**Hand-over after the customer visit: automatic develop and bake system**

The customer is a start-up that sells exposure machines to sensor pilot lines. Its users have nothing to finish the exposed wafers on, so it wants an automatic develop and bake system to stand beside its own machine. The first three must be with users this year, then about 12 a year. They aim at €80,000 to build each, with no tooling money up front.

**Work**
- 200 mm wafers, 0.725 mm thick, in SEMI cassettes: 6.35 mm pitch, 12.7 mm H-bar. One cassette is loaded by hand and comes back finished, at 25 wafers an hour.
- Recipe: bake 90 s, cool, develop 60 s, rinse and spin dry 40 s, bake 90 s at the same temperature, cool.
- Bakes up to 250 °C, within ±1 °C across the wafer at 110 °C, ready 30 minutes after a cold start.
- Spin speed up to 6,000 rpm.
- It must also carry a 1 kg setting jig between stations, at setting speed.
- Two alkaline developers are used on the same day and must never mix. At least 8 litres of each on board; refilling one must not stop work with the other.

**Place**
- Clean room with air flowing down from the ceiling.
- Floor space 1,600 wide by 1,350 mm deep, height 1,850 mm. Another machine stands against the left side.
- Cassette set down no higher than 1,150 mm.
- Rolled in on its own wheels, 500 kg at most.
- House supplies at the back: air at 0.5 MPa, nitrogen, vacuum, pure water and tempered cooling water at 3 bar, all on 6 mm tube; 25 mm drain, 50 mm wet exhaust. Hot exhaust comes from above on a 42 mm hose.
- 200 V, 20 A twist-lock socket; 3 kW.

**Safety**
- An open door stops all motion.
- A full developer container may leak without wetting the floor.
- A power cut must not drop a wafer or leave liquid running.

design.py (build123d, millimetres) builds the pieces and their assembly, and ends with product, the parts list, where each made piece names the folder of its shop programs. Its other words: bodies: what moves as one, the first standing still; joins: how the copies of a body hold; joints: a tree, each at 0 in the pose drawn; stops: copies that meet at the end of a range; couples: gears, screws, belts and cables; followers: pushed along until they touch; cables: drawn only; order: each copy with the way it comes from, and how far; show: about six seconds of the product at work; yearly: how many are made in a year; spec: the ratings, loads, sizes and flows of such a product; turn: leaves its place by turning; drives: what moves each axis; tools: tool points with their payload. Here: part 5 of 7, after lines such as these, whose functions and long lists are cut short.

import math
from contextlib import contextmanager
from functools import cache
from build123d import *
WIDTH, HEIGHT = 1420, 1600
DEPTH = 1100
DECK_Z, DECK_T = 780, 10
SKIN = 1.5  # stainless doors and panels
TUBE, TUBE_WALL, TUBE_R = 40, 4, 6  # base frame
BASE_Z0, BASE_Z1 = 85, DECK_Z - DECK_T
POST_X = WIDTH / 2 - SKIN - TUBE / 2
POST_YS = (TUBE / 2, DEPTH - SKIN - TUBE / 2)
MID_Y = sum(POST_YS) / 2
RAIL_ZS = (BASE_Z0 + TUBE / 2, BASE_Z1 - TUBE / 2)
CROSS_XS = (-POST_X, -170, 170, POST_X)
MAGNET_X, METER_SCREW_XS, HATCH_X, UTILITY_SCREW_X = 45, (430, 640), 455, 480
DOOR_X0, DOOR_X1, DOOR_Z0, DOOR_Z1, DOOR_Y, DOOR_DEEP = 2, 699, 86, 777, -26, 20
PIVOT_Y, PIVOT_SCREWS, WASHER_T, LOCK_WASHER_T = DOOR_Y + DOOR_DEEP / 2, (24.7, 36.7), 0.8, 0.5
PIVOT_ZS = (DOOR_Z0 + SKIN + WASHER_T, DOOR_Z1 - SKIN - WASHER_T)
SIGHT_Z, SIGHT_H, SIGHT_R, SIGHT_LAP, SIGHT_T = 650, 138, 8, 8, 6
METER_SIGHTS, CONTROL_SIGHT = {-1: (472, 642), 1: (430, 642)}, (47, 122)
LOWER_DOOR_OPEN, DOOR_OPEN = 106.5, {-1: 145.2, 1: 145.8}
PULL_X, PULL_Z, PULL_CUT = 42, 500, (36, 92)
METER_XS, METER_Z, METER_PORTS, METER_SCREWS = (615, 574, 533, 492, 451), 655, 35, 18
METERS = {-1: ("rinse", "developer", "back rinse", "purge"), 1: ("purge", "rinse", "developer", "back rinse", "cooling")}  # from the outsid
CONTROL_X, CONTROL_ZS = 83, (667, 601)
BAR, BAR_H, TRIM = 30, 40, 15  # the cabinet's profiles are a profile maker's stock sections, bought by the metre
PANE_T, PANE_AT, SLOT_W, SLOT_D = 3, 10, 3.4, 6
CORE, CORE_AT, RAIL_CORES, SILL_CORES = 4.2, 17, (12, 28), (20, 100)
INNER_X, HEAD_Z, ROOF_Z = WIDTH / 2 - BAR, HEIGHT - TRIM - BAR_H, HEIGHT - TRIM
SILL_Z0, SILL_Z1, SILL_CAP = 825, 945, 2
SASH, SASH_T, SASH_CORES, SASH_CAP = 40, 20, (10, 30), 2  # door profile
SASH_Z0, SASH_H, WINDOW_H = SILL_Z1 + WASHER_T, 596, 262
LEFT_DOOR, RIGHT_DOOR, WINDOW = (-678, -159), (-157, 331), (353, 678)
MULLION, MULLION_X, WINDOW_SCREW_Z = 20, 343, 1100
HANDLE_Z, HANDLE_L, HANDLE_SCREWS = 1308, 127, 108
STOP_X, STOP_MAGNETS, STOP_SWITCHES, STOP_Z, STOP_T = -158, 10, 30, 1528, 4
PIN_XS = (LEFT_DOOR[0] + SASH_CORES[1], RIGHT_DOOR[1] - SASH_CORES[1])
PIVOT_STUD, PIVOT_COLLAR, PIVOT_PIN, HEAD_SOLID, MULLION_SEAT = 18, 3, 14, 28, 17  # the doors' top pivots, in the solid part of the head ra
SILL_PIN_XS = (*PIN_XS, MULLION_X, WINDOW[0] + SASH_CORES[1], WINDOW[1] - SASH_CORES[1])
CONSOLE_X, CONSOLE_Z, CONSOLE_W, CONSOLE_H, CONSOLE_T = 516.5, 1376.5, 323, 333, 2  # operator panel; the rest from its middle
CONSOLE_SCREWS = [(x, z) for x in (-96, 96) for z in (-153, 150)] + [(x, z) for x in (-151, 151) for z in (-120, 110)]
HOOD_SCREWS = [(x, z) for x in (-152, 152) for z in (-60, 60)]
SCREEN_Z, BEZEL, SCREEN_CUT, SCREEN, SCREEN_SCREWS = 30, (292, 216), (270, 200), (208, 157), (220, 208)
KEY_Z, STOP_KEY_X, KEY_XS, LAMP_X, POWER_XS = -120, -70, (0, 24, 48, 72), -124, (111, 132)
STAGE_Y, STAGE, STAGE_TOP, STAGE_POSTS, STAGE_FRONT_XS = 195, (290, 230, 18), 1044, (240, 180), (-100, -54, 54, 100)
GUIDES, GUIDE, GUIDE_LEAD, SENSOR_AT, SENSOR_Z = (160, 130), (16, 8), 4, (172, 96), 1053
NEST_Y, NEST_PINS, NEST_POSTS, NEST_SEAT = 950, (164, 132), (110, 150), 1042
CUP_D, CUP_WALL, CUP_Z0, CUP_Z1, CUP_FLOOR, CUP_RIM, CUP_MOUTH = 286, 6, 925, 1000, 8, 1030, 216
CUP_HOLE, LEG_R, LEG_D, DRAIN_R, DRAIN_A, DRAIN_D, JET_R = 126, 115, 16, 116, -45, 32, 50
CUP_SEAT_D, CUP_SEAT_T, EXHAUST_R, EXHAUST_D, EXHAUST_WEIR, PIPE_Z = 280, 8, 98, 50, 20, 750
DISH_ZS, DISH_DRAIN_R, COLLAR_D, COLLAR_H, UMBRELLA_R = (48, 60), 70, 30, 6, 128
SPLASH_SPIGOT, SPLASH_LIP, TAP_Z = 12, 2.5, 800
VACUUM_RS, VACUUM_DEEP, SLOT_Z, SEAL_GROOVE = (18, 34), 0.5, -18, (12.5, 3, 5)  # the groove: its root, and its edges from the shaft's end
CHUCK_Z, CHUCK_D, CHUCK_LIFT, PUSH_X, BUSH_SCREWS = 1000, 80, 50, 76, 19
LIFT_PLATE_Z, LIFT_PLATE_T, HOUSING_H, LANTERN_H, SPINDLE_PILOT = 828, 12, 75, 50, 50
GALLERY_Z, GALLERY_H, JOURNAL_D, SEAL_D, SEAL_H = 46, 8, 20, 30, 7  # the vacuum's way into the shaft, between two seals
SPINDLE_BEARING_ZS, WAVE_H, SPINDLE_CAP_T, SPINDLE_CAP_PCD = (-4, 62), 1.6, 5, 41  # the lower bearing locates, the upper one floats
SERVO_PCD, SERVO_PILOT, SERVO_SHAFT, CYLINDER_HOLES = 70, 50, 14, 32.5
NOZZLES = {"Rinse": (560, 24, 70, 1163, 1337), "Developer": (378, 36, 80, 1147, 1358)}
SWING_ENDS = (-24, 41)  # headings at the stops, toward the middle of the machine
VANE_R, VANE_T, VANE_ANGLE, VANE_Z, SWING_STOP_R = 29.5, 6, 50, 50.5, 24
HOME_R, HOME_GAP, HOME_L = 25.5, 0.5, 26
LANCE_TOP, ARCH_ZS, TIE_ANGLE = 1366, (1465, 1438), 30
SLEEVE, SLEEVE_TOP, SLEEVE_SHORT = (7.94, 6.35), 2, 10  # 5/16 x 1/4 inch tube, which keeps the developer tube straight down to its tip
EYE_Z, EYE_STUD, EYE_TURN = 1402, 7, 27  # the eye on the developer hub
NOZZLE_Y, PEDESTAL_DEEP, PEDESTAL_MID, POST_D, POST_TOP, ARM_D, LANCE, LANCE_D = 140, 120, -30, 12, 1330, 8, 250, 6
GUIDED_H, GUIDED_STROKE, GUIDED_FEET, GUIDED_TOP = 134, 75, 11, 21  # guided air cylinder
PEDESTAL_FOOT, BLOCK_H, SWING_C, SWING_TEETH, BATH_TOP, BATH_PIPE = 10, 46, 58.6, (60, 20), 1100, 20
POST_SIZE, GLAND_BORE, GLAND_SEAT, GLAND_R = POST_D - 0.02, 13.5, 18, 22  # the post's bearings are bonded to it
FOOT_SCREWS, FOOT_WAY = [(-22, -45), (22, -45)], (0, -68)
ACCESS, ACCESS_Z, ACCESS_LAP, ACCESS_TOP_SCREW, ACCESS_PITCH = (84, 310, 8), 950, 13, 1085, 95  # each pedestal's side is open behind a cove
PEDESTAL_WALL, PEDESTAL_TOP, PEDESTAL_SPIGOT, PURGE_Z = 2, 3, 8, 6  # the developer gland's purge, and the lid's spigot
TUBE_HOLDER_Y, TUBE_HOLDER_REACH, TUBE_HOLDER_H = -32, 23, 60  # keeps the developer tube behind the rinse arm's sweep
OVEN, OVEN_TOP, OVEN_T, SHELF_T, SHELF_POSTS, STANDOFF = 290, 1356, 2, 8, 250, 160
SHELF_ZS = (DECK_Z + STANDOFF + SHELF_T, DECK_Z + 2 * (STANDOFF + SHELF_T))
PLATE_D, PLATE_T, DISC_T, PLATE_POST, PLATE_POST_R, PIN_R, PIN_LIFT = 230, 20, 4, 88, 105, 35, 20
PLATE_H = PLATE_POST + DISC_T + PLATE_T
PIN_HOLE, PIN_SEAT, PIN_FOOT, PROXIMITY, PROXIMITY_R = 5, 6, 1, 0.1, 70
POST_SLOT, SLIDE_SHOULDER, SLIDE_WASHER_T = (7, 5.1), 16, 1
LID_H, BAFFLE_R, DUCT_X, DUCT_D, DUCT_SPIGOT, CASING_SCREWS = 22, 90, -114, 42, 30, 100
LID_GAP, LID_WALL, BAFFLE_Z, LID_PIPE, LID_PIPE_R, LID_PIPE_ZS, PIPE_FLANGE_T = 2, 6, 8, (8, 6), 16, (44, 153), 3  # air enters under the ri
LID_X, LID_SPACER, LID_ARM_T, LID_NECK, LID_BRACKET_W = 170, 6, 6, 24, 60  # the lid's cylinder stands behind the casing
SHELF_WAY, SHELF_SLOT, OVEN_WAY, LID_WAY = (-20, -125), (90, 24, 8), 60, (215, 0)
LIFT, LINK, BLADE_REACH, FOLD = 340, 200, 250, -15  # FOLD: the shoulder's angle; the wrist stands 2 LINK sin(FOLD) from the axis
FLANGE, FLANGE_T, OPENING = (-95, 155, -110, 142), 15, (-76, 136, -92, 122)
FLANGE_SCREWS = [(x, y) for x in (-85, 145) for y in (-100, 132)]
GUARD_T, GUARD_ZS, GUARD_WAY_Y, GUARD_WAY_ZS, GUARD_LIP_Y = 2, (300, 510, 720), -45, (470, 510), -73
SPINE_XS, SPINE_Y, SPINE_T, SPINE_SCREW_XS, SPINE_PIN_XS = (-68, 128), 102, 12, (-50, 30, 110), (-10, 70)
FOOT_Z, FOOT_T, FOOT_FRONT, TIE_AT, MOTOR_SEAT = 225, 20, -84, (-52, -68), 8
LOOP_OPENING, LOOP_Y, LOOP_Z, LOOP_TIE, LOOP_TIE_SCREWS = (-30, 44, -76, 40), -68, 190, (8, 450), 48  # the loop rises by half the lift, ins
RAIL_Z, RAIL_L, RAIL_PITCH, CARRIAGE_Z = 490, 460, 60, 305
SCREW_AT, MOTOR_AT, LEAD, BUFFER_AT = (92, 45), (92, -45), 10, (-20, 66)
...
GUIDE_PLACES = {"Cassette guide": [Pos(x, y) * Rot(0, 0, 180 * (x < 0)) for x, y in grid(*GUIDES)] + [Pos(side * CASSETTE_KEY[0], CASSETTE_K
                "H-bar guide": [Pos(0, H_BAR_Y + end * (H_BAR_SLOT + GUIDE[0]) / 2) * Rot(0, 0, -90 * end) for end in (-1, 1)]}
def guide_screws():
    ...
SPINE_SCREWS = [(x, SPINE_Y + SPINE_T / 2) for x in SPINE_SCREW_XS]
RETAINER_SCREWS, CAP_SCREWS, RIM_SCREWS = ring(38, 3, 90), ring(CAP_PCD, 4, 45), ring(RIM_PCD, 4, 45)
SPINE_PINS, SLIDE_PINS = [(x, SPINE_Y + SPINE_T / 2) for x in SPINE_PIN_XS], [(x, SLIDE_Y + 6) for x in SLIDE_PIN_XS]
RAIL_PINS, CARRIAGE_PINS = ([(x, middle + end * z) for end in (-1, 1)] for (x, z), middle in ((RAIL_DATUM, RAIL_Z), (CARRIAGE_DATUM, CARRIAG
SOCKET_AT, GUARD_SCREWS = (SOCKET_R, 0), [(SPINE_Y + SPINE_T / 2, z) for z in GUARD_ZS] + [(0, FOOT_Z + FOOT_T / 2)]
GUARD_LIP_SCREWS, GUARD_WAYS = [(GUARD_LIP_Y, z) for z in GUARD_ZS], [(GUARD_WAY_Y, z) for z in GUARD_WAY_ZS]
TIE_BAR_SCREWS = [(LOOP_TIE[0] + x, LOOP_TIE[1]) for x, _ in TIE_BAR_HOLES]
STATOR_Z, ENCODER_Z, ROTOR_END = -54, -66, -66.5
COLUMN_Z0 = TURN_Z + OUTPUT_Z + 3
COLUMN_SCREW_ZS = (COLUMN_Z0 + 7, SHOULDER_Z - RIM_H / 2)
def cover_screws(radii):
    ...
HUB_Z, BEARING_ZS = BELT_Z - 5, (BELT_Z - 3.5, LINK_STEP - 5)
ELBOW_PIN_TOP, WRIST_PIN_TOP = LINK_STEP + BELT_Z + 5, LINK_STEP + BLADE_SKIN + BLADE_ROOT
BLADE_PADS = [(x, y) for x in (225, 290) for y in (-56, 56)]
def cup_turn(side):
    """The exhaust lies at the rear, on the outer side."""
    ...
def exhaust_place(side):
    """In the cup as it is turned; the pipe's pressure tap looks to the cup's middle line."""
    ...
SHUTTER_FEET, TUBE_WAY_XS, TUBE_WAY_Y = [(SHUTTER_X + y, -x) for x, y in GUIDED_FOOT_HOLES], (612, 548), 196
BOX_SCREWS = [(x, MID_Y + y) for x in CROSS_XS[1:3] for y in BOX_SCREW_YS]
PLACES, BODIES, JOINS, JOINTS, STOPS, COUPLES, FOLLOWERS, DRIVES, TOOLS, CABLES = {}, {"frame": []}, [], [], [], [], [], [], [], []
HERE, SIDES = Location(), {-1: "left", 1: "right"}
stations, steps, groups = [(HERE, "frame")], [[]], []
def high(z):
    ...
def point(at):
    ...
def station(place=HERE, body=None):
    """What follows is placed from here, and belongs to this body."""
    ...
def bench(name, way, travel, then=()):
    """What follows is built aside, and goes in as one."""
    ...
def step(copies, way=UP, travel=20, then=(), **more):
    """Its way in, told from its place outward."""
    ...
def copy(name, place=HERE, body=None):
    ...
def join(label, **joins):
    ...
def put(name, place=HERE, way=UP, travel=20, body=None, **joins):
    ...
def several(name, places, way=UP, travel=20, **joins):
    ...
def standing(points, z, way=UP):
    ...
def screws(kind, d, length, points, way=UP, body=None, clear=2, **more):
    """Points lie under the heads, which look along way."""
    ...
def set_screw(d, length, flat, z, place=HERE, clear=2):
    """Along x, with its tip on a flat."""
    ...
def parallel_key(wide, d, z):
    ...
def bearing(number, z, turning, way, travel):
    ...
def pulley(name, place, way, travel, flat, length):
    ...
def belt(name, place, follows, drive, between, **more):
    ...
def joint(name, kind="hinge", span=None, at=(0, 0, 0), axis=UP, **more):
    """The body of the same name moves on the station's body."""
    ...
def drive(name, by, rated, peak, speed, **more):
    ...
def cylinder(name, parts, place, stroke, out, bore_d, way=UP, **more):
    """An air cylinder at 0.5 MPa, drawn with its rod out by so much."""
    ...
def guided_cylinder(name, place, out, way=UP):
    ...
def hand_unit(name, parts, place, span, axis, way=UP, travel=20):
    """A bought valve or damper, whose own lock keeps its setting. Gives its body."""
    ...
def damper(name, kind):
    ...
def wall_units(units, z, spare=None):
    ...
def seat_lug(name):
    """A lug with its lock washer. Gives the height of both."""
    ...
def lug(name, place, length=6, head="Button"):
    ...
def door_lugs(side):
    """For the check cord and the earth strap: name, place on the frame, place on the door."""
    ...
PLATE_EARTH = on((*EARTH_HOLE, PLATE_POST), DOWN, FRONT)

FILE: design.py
def assemble_services(rails):
    with bench("electrical box", BACK, 220), station(on((0, BOX_Y, BOX_Z), BACK, LEFT)):
        put("Electrical box")
        several("Box grommet", [on((x, BOX[1] / 2, BOX_WAY_AT), BACK) for x in BOX_WAYS], BACK, 8)
        wall_units(BOX_UNITS, BOX_T)
        holes = [hole for at in BOARD_AT for hole in grid(*BOARD_HOLES, *at)]
        several("Board spacer", standing(holes, BOX_T))
        several("Valve board", standing(BOARD_AT, BOX_T + 10))
        screws("Button", 3, 6, level(holes, BOX_T + 10 + BOARD_T))
        put("Box hood", HERE, UP, BOX[2] + 2 * BOX_HOOD_EAVES)
        for side in SIDES:
            screws("Button", 4, 6, [(side * (BOX[0] / 2 + SKIN), y, z) for y, z in BOX_HOOD_SCREWS], (side, 0, 0))
    screws("Cap", 6, 20, level(BOX_SCREWS, BASE_Z0 + TUBE + BOX_T))
    for side in SIDES:
        with station(on((side * (CROSS_XS[2] + TUBE / 2), MID_Y + VALVE_MID, VALVE_Z), (side, 0, 0), (0, side, 0))):
            with bench("valve panel", UP, 20):
                put("Valve panel")
                wall_units(VALVE_UNITS, VALVE_PANEL[2], VALVE_UNITS["Vacuum valve"][-1][1] if side > 0 else None)  # the blade's valve is on the left
            screws("Button", 4, 8, level(VALVE_PANEL_SCREWS, VALVE_PANEL[2]))
        with bench("meter panel", BACK, 50):
            put("Meter panel", Pos(side * METER_MID, TUBE + 1, RAIL_ZS[1]) * Rot(0, 0, 90 - 90 * side))
            xs = METER_XS[:len(METERS[side])]
            for x, line in zip(xs, METERS[side]):
                name, place = "Purge meter" if line == "purge" else "Flowmeter", on((side * x, TUBE, METER_Z), FRONT)
                step([copy(name, place), copy(f"{name} tube", place)], FRONT)
            screws("Button", 3, 8, [(side * x, TUBE + 2, METER_Z + z) for x in xs for _, z in METER_SCREW_AT], BACK)
        screws("Button", 4, 8, [(side * x, TUBE + 2, RAIL_ZS[1]) for x in METER_SCREW_XS], BACK)
    with bench("controller panel", BACK, 20):
        panel = put("Controller panel", Pos(0, TUBE + 1, RAIL_ZS[1]))
        for place in [on((side * CONTROL_X, TUBE, z), FRONT) for side in SIDES for z in CONTROL_ZS]:
            join(step([copy("Controller", place), copy("Controller face", place)], FRONT, 90)[0], snap=panel)
    screws("Button", 4, 8, [(side * MAGNET_X, TUBE + 2, RAIL_ZS[1]) for side in SIDES], BACK)


def assemble_tanks(side, rails):
    (w, deep, _), (tail_w, tail_l), floor_z, forward = TRAY, TRAY_TAIL, BASE_Z0 + TUBE + TRAY_T, lambda far: [(0, -far, 0)]
    wall_z, x, y, walls = floor_z + (TRAY[2] - TRAY_T) / 2, (w - TRAY_T) / 2, (deep - TRAY_T) / 2, {}
    with bench("tray", UP, TRAY_T + 4, forward(deep + tail_l + 30)):
        with station(Pos(side * TRAY_AT[0], TRAY_AT[1])):
            floor = put("Tray floor", high(floor_z - TRAY_T / 2) * Rot(0, 90 - 90 * side, 0), rests=[rails[side * CROSS_XS[2], RAIL_ZS[0]], *(rails[at, RAIL_ZS[0]] for at in POST_YS), *rails[side]])
            for name, u, v, way, meets in (("side", -x, 0, RIGHT, []), ("long side", x, tail_l / 2, RIGHT, []), ("end", 0, -y, FRONT, ["side", "long side"]),
                                           ("step", TRAY_T - tail_w / 2, y, FRONT, ["side"]), ("tail side", x + TRAY_T - tail_w, (deep + tail_l) / 2, RIGHT, ["step"]),
                                           ("tail end", (w - tail_w) / 2, y + tail_l, FRONT, ["long side", "tail side"])):
                walls[name] = put(f"Tray {name}", on((side * u, v, wall_z), way) * high(-TRAY_T / 2), UP, 60, weld=[floor, *(walls[other] for other in meets)])
        several("Tray cleat", [Pos(side * sum(CLEAT_XS) / 2, y, floor_z - 2 * TRAY_T) for y in CLEAT_YS], DOWN, weld=floor)
    with bench("trap", UP, 60), station(Pos(side * TRAP_AT[0], TRAP_AT[1], floor_z + 8)):
        tube = put("Trap tube", glue=put("Trap bottom", high(-8), rests=floor))
        join(*step([copy("Dip elbow", Pos(0, TRAP_DIP_Y, TRAP_OUTLET))], FRONT, 40, [(0, 0, TRAP_H)]), glue=tube)
        put("Drain cock", on((0, -TRAP_D / 2, TRAP_COCK_Z), FRONT), FRONT, glue=tube)
        lid = put("Trap lid", high(TRAP_H + 8) * Rot(180, 0, 0), glue=tube)
        put("Trap inlet", Pos(*TRAP_INLET, TRAP_H + 8 - TRAP_STUB), UP, 45, glue=lid)
    with bench("canister", UP, 60, forward(500)), station(Pos(side * CANISTER_AT[0], CANISTER_AT[1], floor_z)):
        put("Canister", Rot(0, 0, 90 - 90 * side), rests=floor)
        with station(Pos(side * CANISTER_BOSS, 0, CANISTER_PORT_Z)):
            hand_unit(f"{SIDES[side]} vent valve", ("Vent valve body", "Vent valve lever"), high(VENT_H), (0, 90), UP)
        for name, port in CANISTER_TAPS.items():
            put(name, Pos(*port, CANISTER_H), UP, 80)
    join(*step([copy("Leak sensor", Pos(side * LEAK_AT[0], LEAK_AT[1], floor_z))], UP, TRAY[2] + 10, forward(LEAK_AT[1] + 50)), rests=floor)


def assemble_base_skin():
    ports = {}
    for side in SIDES:
        put("Side panel", Pos(side * (WIDTH - SKIN) / 2, MID_Y, BASE_MID), (side, 0, 0))
        screws("Button", 4, 6, [(side * WIDTH / 2, MID_Y + y, BASE_MID + z) for y, z in SIDE_SCREWS], (side, 0, 0))
    with bench("rear panel", BACK, 40):
        put("Rear panel", Pos(0, DEPTH - SKIN))
        put("Fan", on((FAN_AT[0], DEPTH - SKIN, FAN_AT[1]), FRONT), FRONT)
        screws("Button", 4, 10, [(x, DEPTH, z) for x, z in grid(FAN_HOLES, FAN_HOLES, *FAN_AT)], BACK)
    screws("Button", 4, 6, [(x, DEPTH, z) for x, z in HATCH_SCREWS], BACK)
    for side, hand in SIDES.items():
        with bench("utility panel", BACK, 50):
            put(f"{hand.capitalize()} utility panel", Pos(0, DEPTH - SKIN))
            for name, places in REAR_PORTS.items():
                ports[name] = several(name, [on((side * x, DEPTH, z), BACK) for x, z in places], BACK)
                several(f"{name} nut", [on((side * x, DEPTH - SKIN, z), BACK) for x, z in places], FRONT)
            with station(on((side * EXHAUST_AT[0], DEPTH + BULKHEAD_OUT, EXHAUST_AT[1]), BACK, (side, 0, 0))):
                join(damper(f"{hand} cup damper", "Cup damper"), glue=ports["Exhaust port"])
            if side < 0:
                put("Mains inlet", on((MAINS_AT[0], DEPTH, MAINS_AT[1]), BACK), BACK, 50)
                screws("Button", 4, 8, [(x, DEPTH + 2, z) for x, z in MAINS_SCREWS], BACK)
                several("Nut M4", [on((x, DEPTH - SKIN, z), FRONT) for x, z in MAINS_SCREWS], FRONT, 50)
        screws("Button", 4, 6, [(side * x, DEPTH, z) for x, z in UTILITY_SCREWS], BACK)
        name, ends = f"{hand} lower door", [on((side * POST_X, PIVOT_Y, z), (0, 0, way), (way, 0, 0)) for z, way in zip(PIVOT_ZS, (-1, 1))]
        blocks = several("Pivot block", ends, FRONT)
        screws("Cap", 4, 16, [(side * POST_X, PIVOT_Y + 4, z) for z in PIVOT_SCREW_ZS], FRONT)
        put("Long magnet", on((side * MAGNET_X, 0, RAIL_ZS[1]), FRONT), FRONT)
        several("Pivot washer", ends, FRONT)
        for end, on_frame, _ in door_lugs(side):
            lug(end, on_frame)
        with station(body=name), bench("lower door", FRONT, 30):
            door = put(name.capitalize(), on((side * DOOR_MID[0], DOOR_Y, DOOR_MID[1]), BACK, LEFT))
            for pane, span in ((f"{hand.capitalize()} meter pane", METER_SIGHTS[side]), ("Controller pane", CONTROL_SIGHT)):
                put(pane, on((side * sum(span) / 2, DOOR_Y + SKIN, SIGHT_Z), BACK), BACK)
                screws("Button", 3, 8, [(side * sum(span) / 2 + x, DOOR_Y, SIGHT_Z + z) for x, z in sight_screws(span)], FRONT)
            put("Door pull", on((side * PULL_X, DOOR_Y, PULL_Z), FRONT), FRONT, snap=door)
            put("Strike plate", on((side * MAGNET_X, DOOR_Y + SKIN, RAIL_ZS[1]), BACK), BACK, glue=door)
            for end, _, on_door in door_lugs(side):
                with station(on_door):
                    put("Door stud", high(-SKIN), DOWN, 10, press=door)
                    put("Nut M4", high(seat_lug(end)), UP, 10)
        for place, way in zip(ends, (DOWN, UP)):
            put("Pivot screw", place, way, 12)
        joint(name, span=(0, LOWER_DOOR_OPEN), at=(side * POST_X, PIVOT_Y, DOOR_MID[1]), axis=(0, 0, side), holds_by="hand")  # a magnet keeps it shut
        STOPS.append({"joint": name, "at": LOWER_DOOR_OPEN, "between": [door, blocks[0]]})  # the check cord is taut just before this


def assemble_cup(side):
    lift, spin_axis, servo_z = f"{SIDES[side]} chuck lift", f"{SIDES[side]} spin", LIFT_PLATE_Z - LANTERN_H
    cylinder(lift, ("Chuck cylinder body", "Chuck cylinder rod"), Pos(PUSH_X, 0, BASE_Z1 - 94), CHUCK_LIFT, 0, 32, DOWN)
    screws("Cap", 6, 20, level(grid(CYLINDER_HOLES, CYLINDER_HOLES, PUSH_X), DECK_Z))
    several("Cup leg", standing(LEGS, DECK_Z))
    screws("Cap", 6, 20, level(LEGS, BASE_Z1), DOWN)
    with station(body=lift):
        put("Push rod", Pos(PUSH_X, 0, BASE_Z1 + 7))
        with bench("spindle", UP, 200):
            with station(high(HOUSING_Z)):
                housing = put("Spindle housing")
                for z, way in zip(GALLERY_ZS, (DOWN, UP)):
                    put("Spindle seal", on((0, 0, z), way), way, 60, press=housing)
                with bench("spindle shaft", DOWN, SHAFT_TOP + 10):
                    shaft = put("Spindle shaft", body=spin_axis)
                    lower = bearing(6002, SPINDLE_BEARING_ZS[0], spin_axis, DOWN, 45)
                upper = bearing(6002, SPINDLE_BEARING_ZS[1], spin_axis, UP, 100)
                join(shaft, press=[lower[0], upper[0]])
                join(housing, press=lower[1])
                put("Wave washer", high(WAVE_Z), UP, 90)
                put("Spindle cap", high(HOUSING_H), UP, 90)
                screws("Sunk", 3, 10, level(SPINDLE_CAP_SCREWS, HOUSING_H + SPINDLE_CAP_T))
                put("Elbow fitting", on((-24.2, 0, GALLERY_Z), LEFT, DOWN), LEFT)
                put("Dowel 3x24", on((-12, 0, CHUCK_Z - 20 - HOUSING_Z), RIGHT), RIGHT, 25, spin_axis, press=shaft)
                step([copy("Chuck seal", high(SHAFT_TOP - sum(SEAL_GROOVE[1:]) / 2), spin_axis)], None, in_place="opened")
            put("Lift plate", high(LIFT_PLATE_Z), DOWN, 40)
            put("Motor lantern", high(servo_z), DOWN, 50)
            screws("Cap", 5, 30, level(ring(SERVO_PCD, 4, 45), HOUSING_Z + 8))
            with station(high(servo_z + COUPLING_Z), spin_axis):
                put("Coupling", HERE, DOWN, 55)
                set_screw(4, 8, 6.5, COUPLING_SCREW_ZS[1], clear=30)
            servo = step([copy("Spin servo case", high(servo_z)), copy("Spin servo shaft", high(servo_z), spin_axis)], DOWN, 35)
            screws("Cap", 5, 16, level(ring(SERVO_PCD, 4, 45), servo_z - 8), DOWN)
            with station(high(servo_z + COUPLING_Z), spin_axis):
                set_screw(4, 8, 6.5, COUPLING_SCREW_ZS[0], clear=30)
            put("Motor jacket", high(servo_z + JACKET_SCREW_Z), DOWN, 170)
            for end in (-1, 1):
                screws("Button", 4, 8, [(0, end * 44.5, servo_z + JACKET_SCREW_Z)], (0, end, 0))
            several("Ball bush", standing([(-LEG_R, 0), (LEG_R, 0)], HOUSING_Z), UP, 35)
            screws("Cap", 4, 16, level(BUSH_HOLES, HOUSING_Z + 6))
        screws("Cap", 6, 20, [(PUSH_X, 0, HOUSING_Z)])
        joint(spin_axis, at=(0, 0, HOUSING_Z))
        drive(spin_axis, servo, 1.27, 3.8, 36000)
    with station(high(CUP_Z0)):
        seat = put("Cup seat", cup_turn(side), UP, 80)
        screws("Sunk", 6, 25, level(LEGS, 0))
        with bench("cup", UP, 250), station(cup_turn(side)):
            cup = put("Cup", rests=seat)
            for name, place in (("Drain pipe", Pos(*DRAIN_PIPE_AT)), ("Exhaust pipe", exhaust_place(side))):
                put(name, place * high(PIPE_Z - CUP_Z0), DOWN, 35, weld=cup)
            several("Jet", standing(JETS, DISH_ZS[1]))
        with station(cup_turn(side) * exhaust_place(side)):
            put("Barb", on((EXHAUST_D / 2, 0, TAP_Z - CUP_Z0), RIGHT), RIGHT, 10)  # the pressure tap
    chuck = put("Chuck", high(CHUCK_Z), body=spin_axis, rests=shaft)  # the pin drives it; the O-ring and the vacuum keep it down
    put("Inner ring", high(CUP_Z0), UP, 45, rests=cup)
    put("Splash ring", high(CUP_Z1), rests=cup)
    if side < 0:
        put("Wafer", high(CHUCK_Z), UP, 35, spin_axis, rests=chuck)  # held by vacuum


def assemble_shutter(side):
    name = f"{SIDES[side]} shutter"
    put("Shutter wall")
    screws("Cap", 5, 10, level(WALL_SCREWS, WALL_T))
    guided_cylinder(name, Pos(SHUTTER_X, 0) * Rot(0, 0, 90), GUIDED_STROKE)
    screws("Cap", 4, 16, level(SHUTTER_FEET, -DECK_T), DOWN, then=[(0, 0, -100), (side * WIDTH / 2, 0, 0)])
    with station(Pos(SHUTTER_X, 0, GUIDED_H + GUIDED_STROKE), name):
        put("Shutter")
        screws("Button", 4, 8, [(y, x, SHUTTER_T) for x, y in GUIDED_TOP_HOLES])


def assemble_nozzle(side, kind):
    _, heading, wide, top, arm_z = NOZZLES[kind]
    lift, swing, stepper = (f"{SIDES[side]} {kind.lower()} {part}" for part in ("lift", "swing", "stepper"))
    turned, motor_at = Rot(0, 0, side * heading), Pos(0, -SWING_C)
    flats, span, inward = turned * Rot(0, 0, -90), [end - heading for end in SWING_ENDS], (-side, 0, 0)
    with bench("nozzle drive", UP, 20):
        put("Pedestal foot", high(DECK_Z))
        guided_cylinder(lift, high(DECK_Z + PEDESTAL_FOOT), GUIDED_STROKE)
        screws("Cap", 4, 12, level(GUIDED_FOOT_HOLES, DECK_Z + 5), DOWN)
        with station(body=lift):
            with bench("swing block", UP, 20), station(high(BLOCK_Z)):
                block = put("Swing block")
                pins = several("Dowel 4x16", standing(SWING_STOPS, BLOCK_H - 8), press=block)
                put("Home sensor", on((*HOME_AT, HOME_Z - HOME_L + 4), DOWN), DOWN, 50)  # screwed in to its gap, and locked by the nut
                put("Nut M5", on((*HOME_AT, BLOCK_H - 6), DOWN), DOWN, 45)
                motor = step([copy("Stepper case", motor_at * high(BLOCK_H - 6)), copy("Stepper shaft", motor_at * high(BLOCK_H - 6), stepper)], DOWN, 30)
                screws("Cap", 3, 10, level(grid(STEPPER_HOLES, STEPPER_HOLES, 0, -SWING_C), BLOCK_H))
            screws("Cap", 4, 30, level(GUIDED_TOP_HOLES, BLOCK_Z + BLOCK_H - 22))
            with bench("nozzle post", UP, 45):
                post = put("Nozzle post", high(POST_Z) * flats, body=swing)
                rings = [bearing(6001, BLOCK_Z + BLOCK_H - 8, swing, DOWN, 45)]
                put("Swing spacer", high(POST_Z + 8), DOWN, 35)
                rings.append(bearing(6001, POST_Z, swing, DOWN, 10))
            join(post, glue=[inner for inner, _ in rings])
            join(block, press=[outer for _, outer in rings])
            with station(flats, swing):
                with bench("post pulley", UP, 300):
                    wheel = put("Post pulley", high(PULLEY_Z))
                    vane = put("Swing vane", high(BLOCK_Z + VANE_Z) * Rot(90 - 90 * side, 0, 0), DOWN, glue=wheel)
                set_screw(3, 20, POST_D / 2 - 0.5, BLOCK_Z + VANE_Z, clear=6)  # it also keys the vane to the pulley
            with station(body=stepper):
                pinion = pulley("Stepper pulley", motor_at * high(PULLEY_Z), UP, 20, 2, 6)
            belt("Swing belt", high(PULLEY_Z) * Rot(0, 0, -90), stepper, swing, [pinion, wheel])
            joint(swing, span=span, at=(0, 0, PULLEY_Z), axis=(0, 0, side))
            STOPS.extend({"joint": swing, "at": end, "between": [vane, pin]} for end, pin in zip(span, pins[::side]))
            joint(stepper, at=(0, -SWING_C, PULLEY_Z), axis=(0, 0, side))
            drive(swing, motor, 0.8, 1.2, 90)
    screws("Cap", 5, 20, level(FOOT_SCREWS, BASE_Z1), DOWN, then=[(0, 0, -30), (0, 40, 0), (0, 0, -200), (0, -200, 0)])
    opens = 1 if kind == "Rinse" else -side  # toward the left door, or the right side's hatch
    put(f"{kind} pedestal", Pos(0, PEDESTAL_MID, DECK_Z) * Rot(0, 0, 90 - 90 * opens), UP, POST_TOP - DECK_Z + 10)
    with station(on((opens * wide / 2, PEDESTAL_MID, ACCESS_Z), (opens, 0, 0), (0, opens, 0))):
        put("Pedestal cover")
        screws("Button", 3, 4, level(ACCESS_SCREWS, SKIN))
    with bench("pedestal lid", UP, POST_TOP - top + 20):
        lid = put(f"{kind} pedestal lid", high(top))
        with bench("gland", UP, 20):
            put(f"{kind} gland", high(top), glue=lid)
            if kind == "Developer":
                put("Purge elbow", on((0, -GLAND_R, top + PURGE_Z), FRONT, inward), FRONT)
        if kind == "Rinse":
            put("Tube holder", on((0, TUBE_HOLDER_Y, top), UP, inward))
    for end in (-1, 1):
        screws("Button", 3, 8, [(end * wide / 2, PEDESTAL_MID, top + LID_SCREW_Z)], (end, 0, 0))
    for end in (-1, 1):
        screws("Button", 3, 8, [(x, PEDESTAL_MID + end * PEDESTAL_DEEP / 2, DECK_Z + COVER_SCREW_Z) for x in (-20, 20)], (0, end, 0))
    with station(turned, swing):
        with bench("nozzle arm", UP, 100):
            put(f"{kind} hub", high(POST_TOP))
            put(f"{kind} arm", on((0, -ARM_TAIL, arm_z), BACK), BACK, 30)
            if kind == "Rinse":
                screws("Set", 4, 5, [(0, 0, arm_z + ARM_D / 2 + 5)])
            else:
                put("Hub eye", high(EYE_FOOT) * Rot(0, 0, side * EYE_TURN))
                put("Tube clamp", Pos(0, CLAMP_AT, arm_z), BACK, 110)
                put("Clamp knob", on((0, CLAMP_AT, arm_z - ARM_D / 2 - 8), DOWN), DOWN)
            with station(Pos(0, arm_reach(kind), arm_z)):
                put("Nozzle block" if kind == "Rinse" else "Developer block", HERE, BACK)
                screws("Set", 3, 6, [(0, ARM_SCREW_Y, ARM_D / 2 + 6)])
                if kind == "Rinse":
                    put("Nozzle", high(LANCE_TOP - LANCE - arm_z), DOWN, 45)
                else:
                    put("Nozzle sleeve", high(LANCE_TOP - LANCE + SLEEVE_SHORT - arm_z), DOWN)
                    screws("Set", 3, 6, [(0, SLEEVE[0] / 2 + 6, SLEEVE_SCREW_Z)], BACK)
                screws("Set", 3, 6, [(0, LANCE_D / 2 + 6, 0 if kind == "Rinse" else TUBE_SCREW_Z)], BACK)
        set_screw(4, 5, POST_D / 2 - 0.5, HUB_SCREW_Z, Rot(0, 0, -90))


def assemble_plate(name, hot):
    """On a shelf whose top lies on z = 0."""
    pins, lid, disc_z = f"{name} pins", f"{name} lid", PLATE_POST + DISC_T
    put("Shelf")
    put("Shelf grommet", Pos(*SHELF_WAY), UP, 12)
    cylinder(pins, ("Pin cylinder body", "Pin cylinder rod"), HERE, PIN_LIFT, 0, 16, **({"after": {lid: GUIDED_STROKE}} if hot else {}))
    screws("Cap", 4, 14, level(grid(18, 18), -SHELF_T), DOWN)
    with station(high(60), pins):
        with bench("lift pins", UP, 20):
            several("Lift pin", standing(LIFT_PINS, 0), press=put("Pin platform"))
        screws("Sunk", 4, 12, [(0, 0, 5)])
    with bench("plate", UP, 30):
        if hot:
            plate = put("Process plate", high(disc_z))
            put("Heater", high(disc_z), DOWN)
            put("Closing disc", high(disc_z), DOWN, 30)
            screws("Cap", 4, 10, level(DISC_SCREWS, PLATE_POST), DOWN)
        else:
            with bench("chill plate", UP, 20):
                plate = put("Chill plate", high(disc_z))
                put("Chill cover", high(disc_z), DOWN, braze=plate)
        several("Edge guide", standing(EDGE_PINS, PLATE_H), press=plate)
        several("Proximity pin", standing(PROXIMITY_PINS, PLATE_H - PIN_SEAT), press=plate)
        several("Ceramic post", standing(PLATE_POSTS, PLATE_POST, DOWN), DOWN)
        if hot:
            lug("Plate terminal", PLATE_EARTH, 12, "Cap")
        several("Plate sensor", standing([SENSOR_HOLE], PLATE_POST, DOWN), DOWN)
        several("Cut-out" if hot else "Push-in fitting", standing([CUTOUT_HOLE] if hot else GROOVE_PORTS, PLATE_POST, DOWN), DOWN)
    for part, z in (("Washer M5", -SHELF_T), ("Slide spring", -SHELF_T - SLIDE_WASHER_T), ("Slide screw", 0)):  # the shoulder seats on the post, and clamps nothing
        several(part, standing(PLATE_POSTS, z, DOWN), DOWN, 30)
    if hot:
        put("Lid bracket", HERE, RIGHT, 40)
        screws("Cap", 4, 12, level(LID_BRACKET_SCREWS, LID_SPACER))

def assemble_lid(name):
    """On the upper shelf, whose top lies on z = 0."""
    arm_z = LID_H + LID_SPACER
    guided_cylinder(name, Pos(LID_X, 0, LID_SPACER) * Rot(0, 0, 90), 0, RIGHT)
    screws("Cap", 4, 14, level(LID_FEET, 0), DOWN)
    with station(high(PLATE_H), name):
        with bench("lid", UP, 140):
            put("Oven lid")
            several("Baffle spacer", standing(BAFFLE_POSTS, LID_ROOF, DOWN), DOWN)
            put("Baffle", high(BAFFLE_Z), DOWN)
            screws("Button", 3, 6, level(BAFFLE_POSTS, BAFFLE_Z - 1), DOWN)
            with bench("lid pipe", UP, 20):
                pipe = put("Lid pipe")
                put("Pipe flange", high(LID_H), DOWN, 15, weld=pipe)  # TIG
            screws("Cap", 3, 8, level(PIPE_FLANGE_SCREWS, LID_H + PIPE_FLANGE_T))
            several("Lid spacer", standing(LID_ARM_SCREWS, LID_H))
            put("Lid arm", high(arm_z))
            screws("Cap", 4, 20, level(LID_ARM_SCREWS, arm_z + LID_ARM_T))
        screws("Cap", 4, 12, [(LID_X, x, arm_z + LID_ARM_T) for x, _ in GUIDED_TOP_HOLES])


def assemble_oven(side):
    posts, half = grid(SHELF_POSTS, SHELF_POSTS), OVEN / 2 + OVEN_T
    for z, kind in zip(SHELF_ZS, ("chill", "bake")):
        several("Standoff", standing(posts, z - SHELF_T - STANDOFF))
        with bench("shelf", UP, 20), station(high(z)):
            assemble_plate(f"{SIDES[side]} {kind}", kind == "bake")
    screws("Cap", 6, 20, level(posts, SHELF_ZS[1]))
    for name, turn in (("Oven wall", -90), ("Oven back", 0), ("Oven wall", 90)):
        with station(high(DECK_Z) * Rot(0, 0, turn)):
            put(name, Pos(OVEN / 2, 0), RIGHT, 45)
            screws("Button", 4, 8, [(half, y, z) for y, z in CASING_HOLES], RIGHT)
    with station(high(SHELF_ZS[1])):
        assemble_lid(f"{SIDES[side]} bake lid")
    with station(high(DECK_Z)):
        put("Oven front", HERE, UP, 600)
        screws("Button", 4, 8, [(-half, y, z) for y, z in CASING_HOLES], LEFT)


def assemble_stage():
    w, deep, t = STAGE
    with station(Pos(0, STAGE_Y, STAGE_TOP)):
        several("Stage standoff", standing(grid(*STAGE_POSTS), DECK_Z - STAGE_TOP))
        put("Stage plate")
        screws("Cap", 6, 20, level(grid(*STAGE_POSTS), -7))
        for name, places in GUIDE_PLACES.items():
            several(name, places)
        screws("Button", 4, 16, level(guide_screws(), GUIDE[1]))
        put("Stage skirt", high(-4), UP, 270)
        put("Stage strip", Pos(0, -deep / 2 - SKIN), FRONT)
        screws("Cap", 4, 12, [(x, -deep / 2 - SKIN - 3, 6 - t) for x in STAGE_FRONT_XS], FRONT)
        for side in SIDES:
            screws("Button", 4, 8, [(side * (w / 2 + SKIN), y, 6 - t) for y in STAGE_SIDE_YS], (side, 0, 0))
    with station(Pos(*SENSOR_AT)):
        screws("Set", 6, 20, [(0, 0, DECK_Z + 11)])
        put("Sensor stand", high(DECK_Z))
        put("Cassette sensor", high(SENSOR_Z))
    with station(Pos(0, NEST_Y)):
        several("Standoff", standing(grid(*NEST_POSTS), DECK_Z))
        with bench("nest", UP, 20):
            put("Nest plate", high(SHELF_ZS[0] - SHELF_T))
            several("Nest pin", standing(grid(*NEST_PINS), SHELF_ZS[0]))
            screws("Cap", 6, 20, level(grid(*NEST_PINS), SHELF_ZS[0] - SHELF_T), DOWN)
        screws("Cap", 6, 20, level(grid(*NEST_POSTS), SHELF_ZS[0]))


def assemble_joint(name, span, output):
    """Frameless motor, encoder and strain wave reducer; the reducer seats on z = 0. Gives the housing."""
    rotor = f"{name} rotor"
    with bench("joint", UP, 100):
        housing = put("Joint housing")
        stator = put("Stator", high(STATOR_Z), UP, 65, glue=housing)
        with bench("reducer", UP, 75):
            _, ring_gear, wave = step([copy("Reducer housing", Rot(0, 0, 15)), copy("Reducer output", output, name), copy("Reducer input", HERE, rotor)])
            with station(body=rotor):
                shaft = put("Rotor shaft", HERE, DOWN)
                screws("Cap", 3, 35, level(ring(INPUT_PCD, 6), ROTOR_END), DOWN)
                magnets = put("Rotor", high(STATOR_Z), DOWN, 30, glue=shaft)
                put("Encoder ring", high(ENCODER_Z), DOWN, glue=shaft)
        screws("Cap", 3, 12, level(ring(REDUCER_PCD, 12, 15), 7))
        with station(high(-JOINT_L)):
            with bench("joint cap", DOWN, 20):
                put("Joint cap")
                put("Joint socket", on((*SOCKET_AT, -CAP_T), DOWN), DOWN)
                put("Encoder reader")
                screws("Cap", 3, 8, level(READER_SCREWS, -CAP_T), DOWN)
            screws("Cap", 4, 10, level(CAP_SCREWS, -CAP_T), DOWN)
    joint(name, span=span)
    joint(rotor)
    COUPLES.append({"follows": rotor, "drive": name, "ratio": -RATIO, "between": [wave, ring_gear], "unit": True})
    drive(name, [stator, magnets], 16, 34, 360)
    return housing


def assemble_link_end(pin, follower, drive_name, wheels, turned):
    """Pin, bearings, hub, belt and cover of a link whose underside lies on z = 0."""
    pulley_name, sun, belt_name, teeth, idler, cover, radii = wheels
    with station(Pos(LINK, 0)):
        with bench("link pin", UP, 40):
            shaft = put(pin)
            put("Barb", on((-15, 0, LINK_FLOOR + 4), LEFT), LEFT)
        screws("Sunk", 3, 10, level(ring(PIN_PCD, 3), 0), DOWN)
        with bench("hub", UP, 55), station(body=follower):
            hub = put("Arm hub", turned)
            wheel = put(pulley_name, high(BELT_Z), DOWN, glue=hub)
            set_screw(3, 3, 12.48, BELT_Z + set_screw_z(8, 0))
            rings = [bearing(6801, BEARING_ZS[0], stations[-2][1], UP, 30)]
            put("Hub spacer", high(BEARING_ZS[0] + 5), UP, 25)
            rings.append(bearing(6801, BEARING_ZS[1], stations[-2][1], UP, 10))
        put("Pin collar", high(LINK_STEP), UP, 30, press=shaft)
        join(shaft, press=[inner for inner, _ in rings])
        join(hub, press=[outer for _, outer in rings])
        joint(follower, at=(0, 0, LINK_STEP))
    with station(Pos(*idler, LINK_FLOOR)):
        step([copy("Idler post"), copy("Idler roller", high(10))], UP, 35)  # the roller turns freely
        screws("Cap", 4, 25, [(IDLER_THROW, 0, IDLER_H)])
    belt(belt_name, high(BELT_Z), follower, drive_name, [wheel, sun], ratio=-teeth[0] / teeth[1])  # the sun pulley stands still, and the link goes round it
    put(cover, high(LINK_H), UP, 30)
    screws("Button", 3, 8, level(cover_screws(radii), LINK_H + LINK_COVER))


def assemble_arm():
    """From the shoulder's seat; x points where the blade goes."""
    upper, elbow, wrist = Rot(0, 0, FOLD - 90), Rot(0, 0, 180 - 2 * FOLD), Rot(0, 0, FOLD - 90)
    assemble_joint("reach", (-90 - FOLD, 90 - FOLD), upper)
    for way in (LEFT, RIGHT, FRONT, BACK):
        screws("Button", 4, 10, [(way[0] * COLUMN_D / 2, way[1] * COLUMN_D / 2, -RIM_H / 2)], way)
    put("Column cap", high(COLUMN_TOP - SHOULDER_Z), rests="Column-1")
    with station(high(OUTPUT_Z) * upper, "reach"):
        with bench("upper link", UP, 20):
            link = put("Upper link")
            join(link, press=bearing("16x22", SUN_BEARING_Z, "turn", UP, 35)[1])
        screws("Cap", 3, 8, level(ring(OUTPUT_PCD, 12), LINK_FLOOR))
    with bench("liner", UP, 150):
        put("Liner tube")
        sun = pulley("Shoulder pulley", high(OUTPUT_Z + BELT_Z) * Rot(0, 0, -90), UP, 20, LINER_D / 2 - 0.5, 6)
    set_screw(4, 5, LINER_D / 2 - 0.5, -JOINT_L - 10, Rot(0, 0, -90))
    with station(high(OUTPUT_Z) * upper, "reach"):
        assemble_link_end("Elbow pin", "elbow", "reach", ("Elbow pulley", sun, "Upper belt", UPPER_TEETH, UPPER_IDLER, "Upper link cover", UPPER_RS), elbow)
        with station(Pos(LINK, 0, LINK_STEP) * elbow):
            put("Forearm", HERE, UP, 30, "elbow")
            screws("Cap", 3, 10, level(ring(HUB_PCD, 4, 45), LINK_FLOOR), body="elbow")
            sun = pulley("Elbow sun pulley", high(BELT_Z) * Rot(0, 0, 180), UP, 30, 5.5, 6)
            step([copy("Rotary elbow stem", high(ELBOW_PIN_TOP - LINK_STEP)), copy("Rotary elbow banjo", high(ELBOW_PIN_TOP - LINK_STEP), "elbow")])
            with station(body="elbow"):
                assemble_link_end("Wrist pin", "wrist", "elbow", ("Wrist pulley", sun, "Forearm belt", FORE_TEETH, FORE_IDLER, "Forearm cover", FORE_RS), wrist)
                with station(Pos(LINK, 0, LINK_STEP + BLADE_SKIN) * wrist):
                    with bench("blade", UP, 20), station(body="wrist"):
                        blade = put("Blade")
                        put("Blade skin", HERE, DOWN, glue=blade)
                        pads = several("Blade pad", standing(BLADE_PADS, BLADE_T), glue=blade)  # 314 mm2 at 60 kPa hold the wafer with 19 N
                        put("Elbow fitting", Pos(BLADE_PORT, 0, BLADE_ROOT) * Rot(0, 0, 180))
                    step([copy("Rotary elbow stem", high(BLADE_ROOT)), copy("Rotary elbow banjo", high(BLADE_ROOT), "wrist")])
                    with station(body="wrist"):
                        put("Wrist cap", high(BLADE_ROOT))
                        screws("Cap", 3, 30, level(ring(HUB_PCD, 4, 45), BLADE_ROOT + WRIST_CAP))
                        put("Wafer", Pos(BLADE_REACH, 0, BLADE_T + PAD_T), rests=pads)  # held by vacuum
                        TOOLS.append({"on": blade, "at": point((BLADE_REACH, 0, BLADE_T + PAD_T)), "payload_kg": 1})


def assemble_robot():
    low, rail_screws, belt_z = FOOT_Z + FOOT_T, [(x, SPINE_Y - 9, RAIL_Z + z) for x, z in RAIL_HOLES], FOOT_Z - 15
    with bench("robot", UP, 620):
        spine = put("Robot spine", Pos(0, SPINE_Y, low))
        for z, way in ((low, DOWN), (DECK_Z, UP)):
            several("Dowel 4x16", standing(SPINE_PINS, z - 8), way, press=spine)
        several("Dowel 4x16", [on((x, SPINE_Y + SPINE_T, z), FRONT) for x, z in RAIL_PINS], BACK, press=spine)
        _, carriage = step([copy("Lift rail", on((0, SPINE_Y, RAIL_Z), FRONT)), copy("Lift carriage", on((0, SPINE_Y, CARRIAGE_Z), FRONT), "lift")], FRONT)
        screws("Cap", 5, 20, rail_screws[2:], FRONT)
        screws("Cap", 5, 20, rail_screws[:2], FRONT, aside={carriage: [0, 0, 200]})
        with station(body="lift"):
            with bench("slide plate", FRONT, 20):
                slide = put("Slide plate", Pos(0, SLIDE_Y, SLIDE_Z0))
                several("Dowel 4x16", [on((x, SLIDE_Y, z), BACK) for x, z in CARRIAGE_PINS], BACK, press=slide)
                several("Dowel 4x16", standing(SLIDE_PINS, TABLE_Z - 8), press=slide)
            screws("Cap", 5, 12, [(x, SLIDE_Y + 5, CARRIAGE_Z + z) for x, z in CARRIAGE_HOLES], FRONT)
            table = put("Lift table", high(TABLE_Z))
            screws("Cap", 6, 20, [(x, SLIDE_Y + 6, TABLE_Z + TABLE_T - 7) for x in SLIDE_SCREW_XS])
            with station(high(TURN_Z)):
                housing = assemble_joint("turn", (-TURN, TURN), HERE)
                put("Liner tube", HERE, UP, 140)
                set_screw(4, 5, LINER_D / 2 - 0.5, -JOINT_L - 10, Rot(0, 0, -90))
                fixed_pin = put("Dowel 4x16", Pos(*polar(RING_PIN_R, RING_PIN_A), -9), press=housing)
                stop = put("Stop ring", Rot(0, 0, RING_PIN_A), UP, 50, "stop ring")
                joint("stop ring", span=(-RING_FLOAT, RING_FLOAT))
            screws("Cap", 4, 25, level(RIM_SCREWS, TABLE_Z), DOWN)
        with station(Pos(*SCREW_AT)):
            screw_pair = step([copy("Ball screw", high(low), "ball screw"), copy("Ball nut", high(TABLE_Z), "lift")], DOWN, 460)
            screws("Cap", 5, 20, level(NUT_SCREWS, TABLE_Z - 10), DOWN, "lift")
        with bench("robot foot", DOWN, 150):
            foot = put("Robot foot", high(FOOT_Z))
            with station(Pos(*SCREW_AT)):
                rings = [bearing(6001, low + z, "ball screw", UP, 20) for z in (-16, -8)]
                put("Bearing retainer", high(low))
                screws("Cap", 4, 10, level(RETAINER_SCREWS, low + 4))
            with station(on((*MOTOR_AT, FOOT_Z + MOTOR_SEAT), DOWN)):
                servo = step([copy("Lift servo case"), copy("Lift servo shaft", HERE, "lift rotor")], DOWN, 45)
                several("Washer M4", standing(ring(SERVO_PCD, 4, 45), -8, DOWN), DOWN)
                screws("Cap", 4, 16, level(ring(SERVO_PCD, 4, 45), -8 - WASHER_T), DOWN, clear=125)
                with station(body="lift rotor"):
                    parallel_key(PULLEY_KEYS["Servo pulley"], SERVO_SHAFT, SERVO_KEY_Z)
            buffers = [put("Buffer", Pos(*BUFFER_AT, low))]
        put("Tie rod", Pos(*TIE_AT, low))
        screws("Cap", 6, 30, level(SPINE_SCREWS + [TIE_AT], FOOT_Z), DOWN)
        with station(Pos(*SCREW_AT), "ball screw"):
            put("Lock nut", high(low - 16), DOWN, 45)
            parallel_key(PULLEY_KEYS["Screw pulley"], PULLEYS["Screw pulley"][3], low + SCREW_KEY_Z)
            wheel = pulley("Screw pulley", high(belt_z), DOWN, 30, 4.5, 5)
        with station(body="lift rotor"):
            pinion = pulley("Servo pulley", on((*MOTOR_AT, belt_z), DOWN), DOWN, 30, 6.5, 5)
        belt("Lift belt", Pos(*MOTOR_AT, belt_z) * Rot(0, 0, 90), "lift rotor", "ball screw", [pinion, wheel])
        with station(Pos(SCREW_AT[0], 0, FOOT_Z)):
            put("Belt guard", HERE, DOWN, 45)
            screws("Cap", 4, 30, level(BELT_GUARD_SCREWS, BELT_GUARD_SINK - BELT_GUARD[2]), DOWN)
        with station(Rot(0, 0, -90), "turn"):
            with bench("column foot", UP, 30), station(high(TURN_Z + OUTPUT_Z)):
                moving_pin = put("Dowel 4x16", Pos(*polar(RING_PIN_R, RING_PIN_A + 90), -8), DOWN, press=put("Column foot"))
            screws("Cap", 3, 10, level(ring(OUTPUT_PCD, 12), TURN_Z + OUTPUT_Z + 6))
            put("Column", high(COLUMN_Z0))
            for way in (LEFT, RIGHT, FRONT, BACK):
                screws("Button", 4, 10, [(way[0] * COLUMN_D / 2, way[1] * COLUMN_D / 2, COLUMN_SCREW_ZS[0])], way)
        with bench("robot flange", UP, 270):
            flange = put("Robot flange", high(DECK_Z))
            with station(Pos(*SCREW_AT)):
                rings.append(bearing(6000, DECK_Z, "ball screw", DOWN, 12))
            put("Buffer post", on((*BUFFER_AT, DECK_Z), DOWN), DOWN)
            buffers.append(put("Buffer", on((*BUFFER_AT, TABLE_Z + TABLE_T + LIFT + 20), DOWN), DOWN))
        screws("Cap", 6, 25, level(SPINE_SCREWS + [TIE_AT], DECK_Z + FLANGE_T))
        with bench("guard", FRONT, SPINE_Y + SPINE_T - FOOT_FRONT + 10):
            put("Robot guard")
            put("Tie bar", on((LOOP_TIE[0], FOOT_FRONT - 1, LOOP_TIE[1]), BACK), BACK)
            screws("Button", 4, 10, [(x, FOOT_FRONT - 1 - GUARD_T, z) for x, z in TIE_BAR_SCREWS], FRONT)
        with bench("side guard", RIGHT, 20):
            put("Robot side guard", Pos(SPINE_XS[1], 0))
            several("Guard grommet", [on((SPINE_XS[1] + GUARD_T, *way), RIGHT) for way in GUARD_WAYS], RIGHT, 8)
        for x, side, points in zip(SPINE_XS, SIDES, (GUARD_SCREWS, GUARD_SCREWS + GUARD_LIP_SCREWS)):
            screws("Button", 4, 8, [(x + side * GUARD_T, y, z) for y, z in points], (side, 0, 0))
    screws("Cap", 6, 25, level(FLANGE_SCREWS, DECK_Z + FLANGE_T))
    join(screw_pair[0], press=rings[-1][0])
    with station(high(SHOULDER_Z) * Rot(0, 0, -90), "turn"):
        put("Mapping sensor", on((COLUMN_D / 2, 0, MAPPER_Z - SHOULDER_Z), RIGHT), RIGHT)
        assemble_arm()
    FOLLOWERS.append({"joint": "stop ring", "between": [stop, moving_pin], "pushed": True})
    STOPS.extend({"joint": "stop ring", "at": end * RING_FLOAT, "between": [stop, fixed_pin]} for end in (-1, 1))
    joint("lift", "slide", (0, LIFT), (0, SPINE_Y - 15, CARRIAGE_Z))
    joint("ball screw", at=(*SCREW_AT, low))
    joint("lift rotor", at=(*MOTOR_AT, FOOT_Z))
    COUPLES.append({"follows": "ball screw", "drive": "lift", "ratio": -360 / LEAD, "between": screw_pair, "unit": True})
    STOPS.extend({"joint": "lift", "at": end, "between": pair} for end, pair in ((0, [slide, buffers[0]]), (LIFT, [table, buffers[1]])))
    drive("lift", servo, 360, 1080, 300, brake=True)


def assemble_sash(span, z0, tall, stiles, rail, pane):
    """Two stiles, screwed to two rails round a pane. Gives the stiles."""
    mid, middle_z, y = sum(span) / 2, z0 + tall / 2, SASH_T / 2
    lower = put(rail, on((mid, y, z0), RIGHT, UP))
    put(pane, on((mid, y + PANE_T / 2, middle_z - pane_play(tall - 2 * SASH) / 2), FRONT), rests=lower)
    put(rail, on((mid, y, z0 + tall), RIGHT, DOWN))
    bars = []
    for name, x, turn in zip(stiles, span, (0, 180)):
        with station(Pos(x, y, middle_z) * Rot(0, turn, 0)):
            bars.append(put(name, HERE, LEFT))
            screws("Cap", 5, 25, [(25, 0, end * (tall / 2 - SASH_CORES[1])) for end in (-1, 1)], LEFT)
            for end, way in ((1, DOWN), (-1, UP)):
                put("Sash cap", high(end * (SASH_CAP - tall / 2)) * Rot(90 - 90 * end, 0, 0), way, 8, press=bars[-1])
    return bars


def frame_posts(names, sill):
    """For a frame whose outer face lies on y = 0."""
    posts = []
    for side, name in zip(SIDES, names):
        posts.append(put(name, Pos(side * WIDTH / 2, 0, DECK_Z), (side, 0, 0)))
        screws("Cap", 5, 20, [(side * (INNER_X + 8), CORE_AT, z) for z in post_screw_zs(sill)], (side, 0, 0))
    return posts


LOW_RAIL, PANE_MID = Pos(0, 0, DECK_Z + BAR_H) * Rot(0, 180, 0), (DECK_Z + BAR_H + HEAD_Z) / 2


def assemble_console():
    with bench("console", UP, 20), station(on((CONSOLE_X, PANE_AT - PANE_T / 2 - CONSOLE_T, CONSOLE_Z), FRONT)):
        put("Operator panel")
        case, glass = step([copy(name, Pos(0, SCREEN_Z)) for name in ("Touch panel", "Touch screen")], UP, 50)
        join(glass, glue=case)
        screws("Button", 3, 6, level(grid(*SCREEN_SCREWS, 0, SCREEN_Z), -CONSOLE_T), DOWN, then=[(0, 60, 0)])
        keys = [("Buzzer key", LAMP_X), *[("Key", x) for x in KEY_XS], *zip(("On key", "Off key"), POWER_XS)]
        for name, x in keys:
            step([copy(name, Pos(x, KEY_Z)), copy(f"{name} lens", Pos(x, KEY_Z))], UP, 35)
        several("Key nut", [Pos(x, KEY_Z, -CONSOLE_T) for _, x in keys], DOWN, 35)
        with station(Pos(STOP_KEY_X, KEY_Z)):
            put("Stop guard")
            put("Stop button", high(2), UP, 80)
            put("Stop nut", high(-CONSOLE_T), DOWN, 45)
        put("Panel ring", high(-CONSOLE_T), DOWN, 50)
        screws("Button", 3, 6, level(CONSOLE_SCREWS, 0))
        put("Panel hood", high(-CONSOLE_T - PANE_T), DOWN, 50)
        screws("Button", 3, 4, level(HOOD_SCREWS, -CONSOLE_T - PANE_T - SKIN), DOWN)


def assemble_front():
    y = SASH_T / 2
    rail = put("Long rail", LOW_RAIL)
    put("Sill strip", Pos(0, y, DECK_Z + BAR_H), glue=rail)
    sill = put("Sill", high(SILL_Z0))
    several("Dowel 4x16", [Pos(x, y, SILL_Z1 - 7) for x in SILL_PIN_XS], press=sill)
    several("Pivot washer", [Pos(x, y, SILL_Z1) for x in PIN_XS])
    put("Mullion", Pos(MULLION_X, y, SILL_Z1))
    with bench("window", UP, 20):
        assemble_sash(WINDOW, SILL_Z1, WINDOW_H, ("Window stile",) * 2, "Window rail", "Window pane")
    screws("Sunk", 5, 30, [(MULLION_X - MULLION / 2, y, WINDOW_SCREW_Z)], LEFT)
    assemble_console()
    for (side, hand), span, pin in zip(SIDES.items(), (LEFT_DOOR, RIGHT_DOOR), PIN_XS):
        name, edge, title = f"{hand} door", span[side < 0], hand.capitalize()
        with station(body=name), bench("door", UP, 20):
            _, meeting = assemble_sash(span, SASH_Z0, SASH_H, ("Hinge stile", f"{title} meeting stile")[::-side], f"{title} door rail", f"{title} door pane")[::-side]
            put("Handle", on((edge + side * SASH_CORES[1], 0, HANDLE_Z), FRONT), FRONT)
            screws("Cap", 4, 30, [(edge + side * SASH_CORES[1], -15, HANDLE_Z + end * HANDLE_SCREWS / 2) for end in (-1, 1)], FRONT)
            put("Strike plate", on((STOP_X + side * STOP_MAGNETS, SASH_T, STOP_Z), BACK), BACK, glue=meeting)
            put("Door tag", on((STOP_X + side * STOP_SWITCHES, SASH_T, STOP_Z), BACK), BACK, glue=meeting)
        joint(name, span=(0, DOOR_OPEN[side]), at=(pin, y, HANDLE_Z), axis=(0, 0, side), holds_by="hand")  # a magnet keeps it shut
    with bench("head rail", UP, 20):
        put("Dowel 4x30", on((MULLION_X, y, HEAD_Z + MULLION_SEAT), DOWN), DOWN, press=put("Head rail", high(HEAD_Z)))
        several("Door pivot", standing([(x, y) for x in PIN_XS], HEAD_Z, DOWN), DOWN)
    with station(Pos(STOP_X, BAR, STOP_Z)):
        with bench("door stop", BACK, 20):
            put("Door stop")
            several("Short magnet", [on((side * STOP_MAGNETS, 0, 0), FRONT) for side in SIDES], FRONT)
            several("Door switch", [on((side * STOP_SWITCHES, 0, 0), FRONT) for side in SIDES], FRONT)
        screws("Cap", 5, 12, [(side * 35, STOP_T, HEAD_Z + BAR_H / 2 - STOP_Z) for side in SIDES], BACK)
    for side in SIDES:
        put("Sill cap", Pos(side * (INNER_X - SILL_CAP / 2), 0, SILL_Z0), (side, 0, 0))
    posts = frame_posts(("Front left post", "Front right post"), True)
    STOPS.extend({"joint": f"{SIDES[side]} door", "at": DOOR_OPEN[side], "between": [f"{SIDES[side].capitalize()} door rail-1", post]} for side, post in ((-1, posts[0]), (1, "Mullion-1")))
    return posts
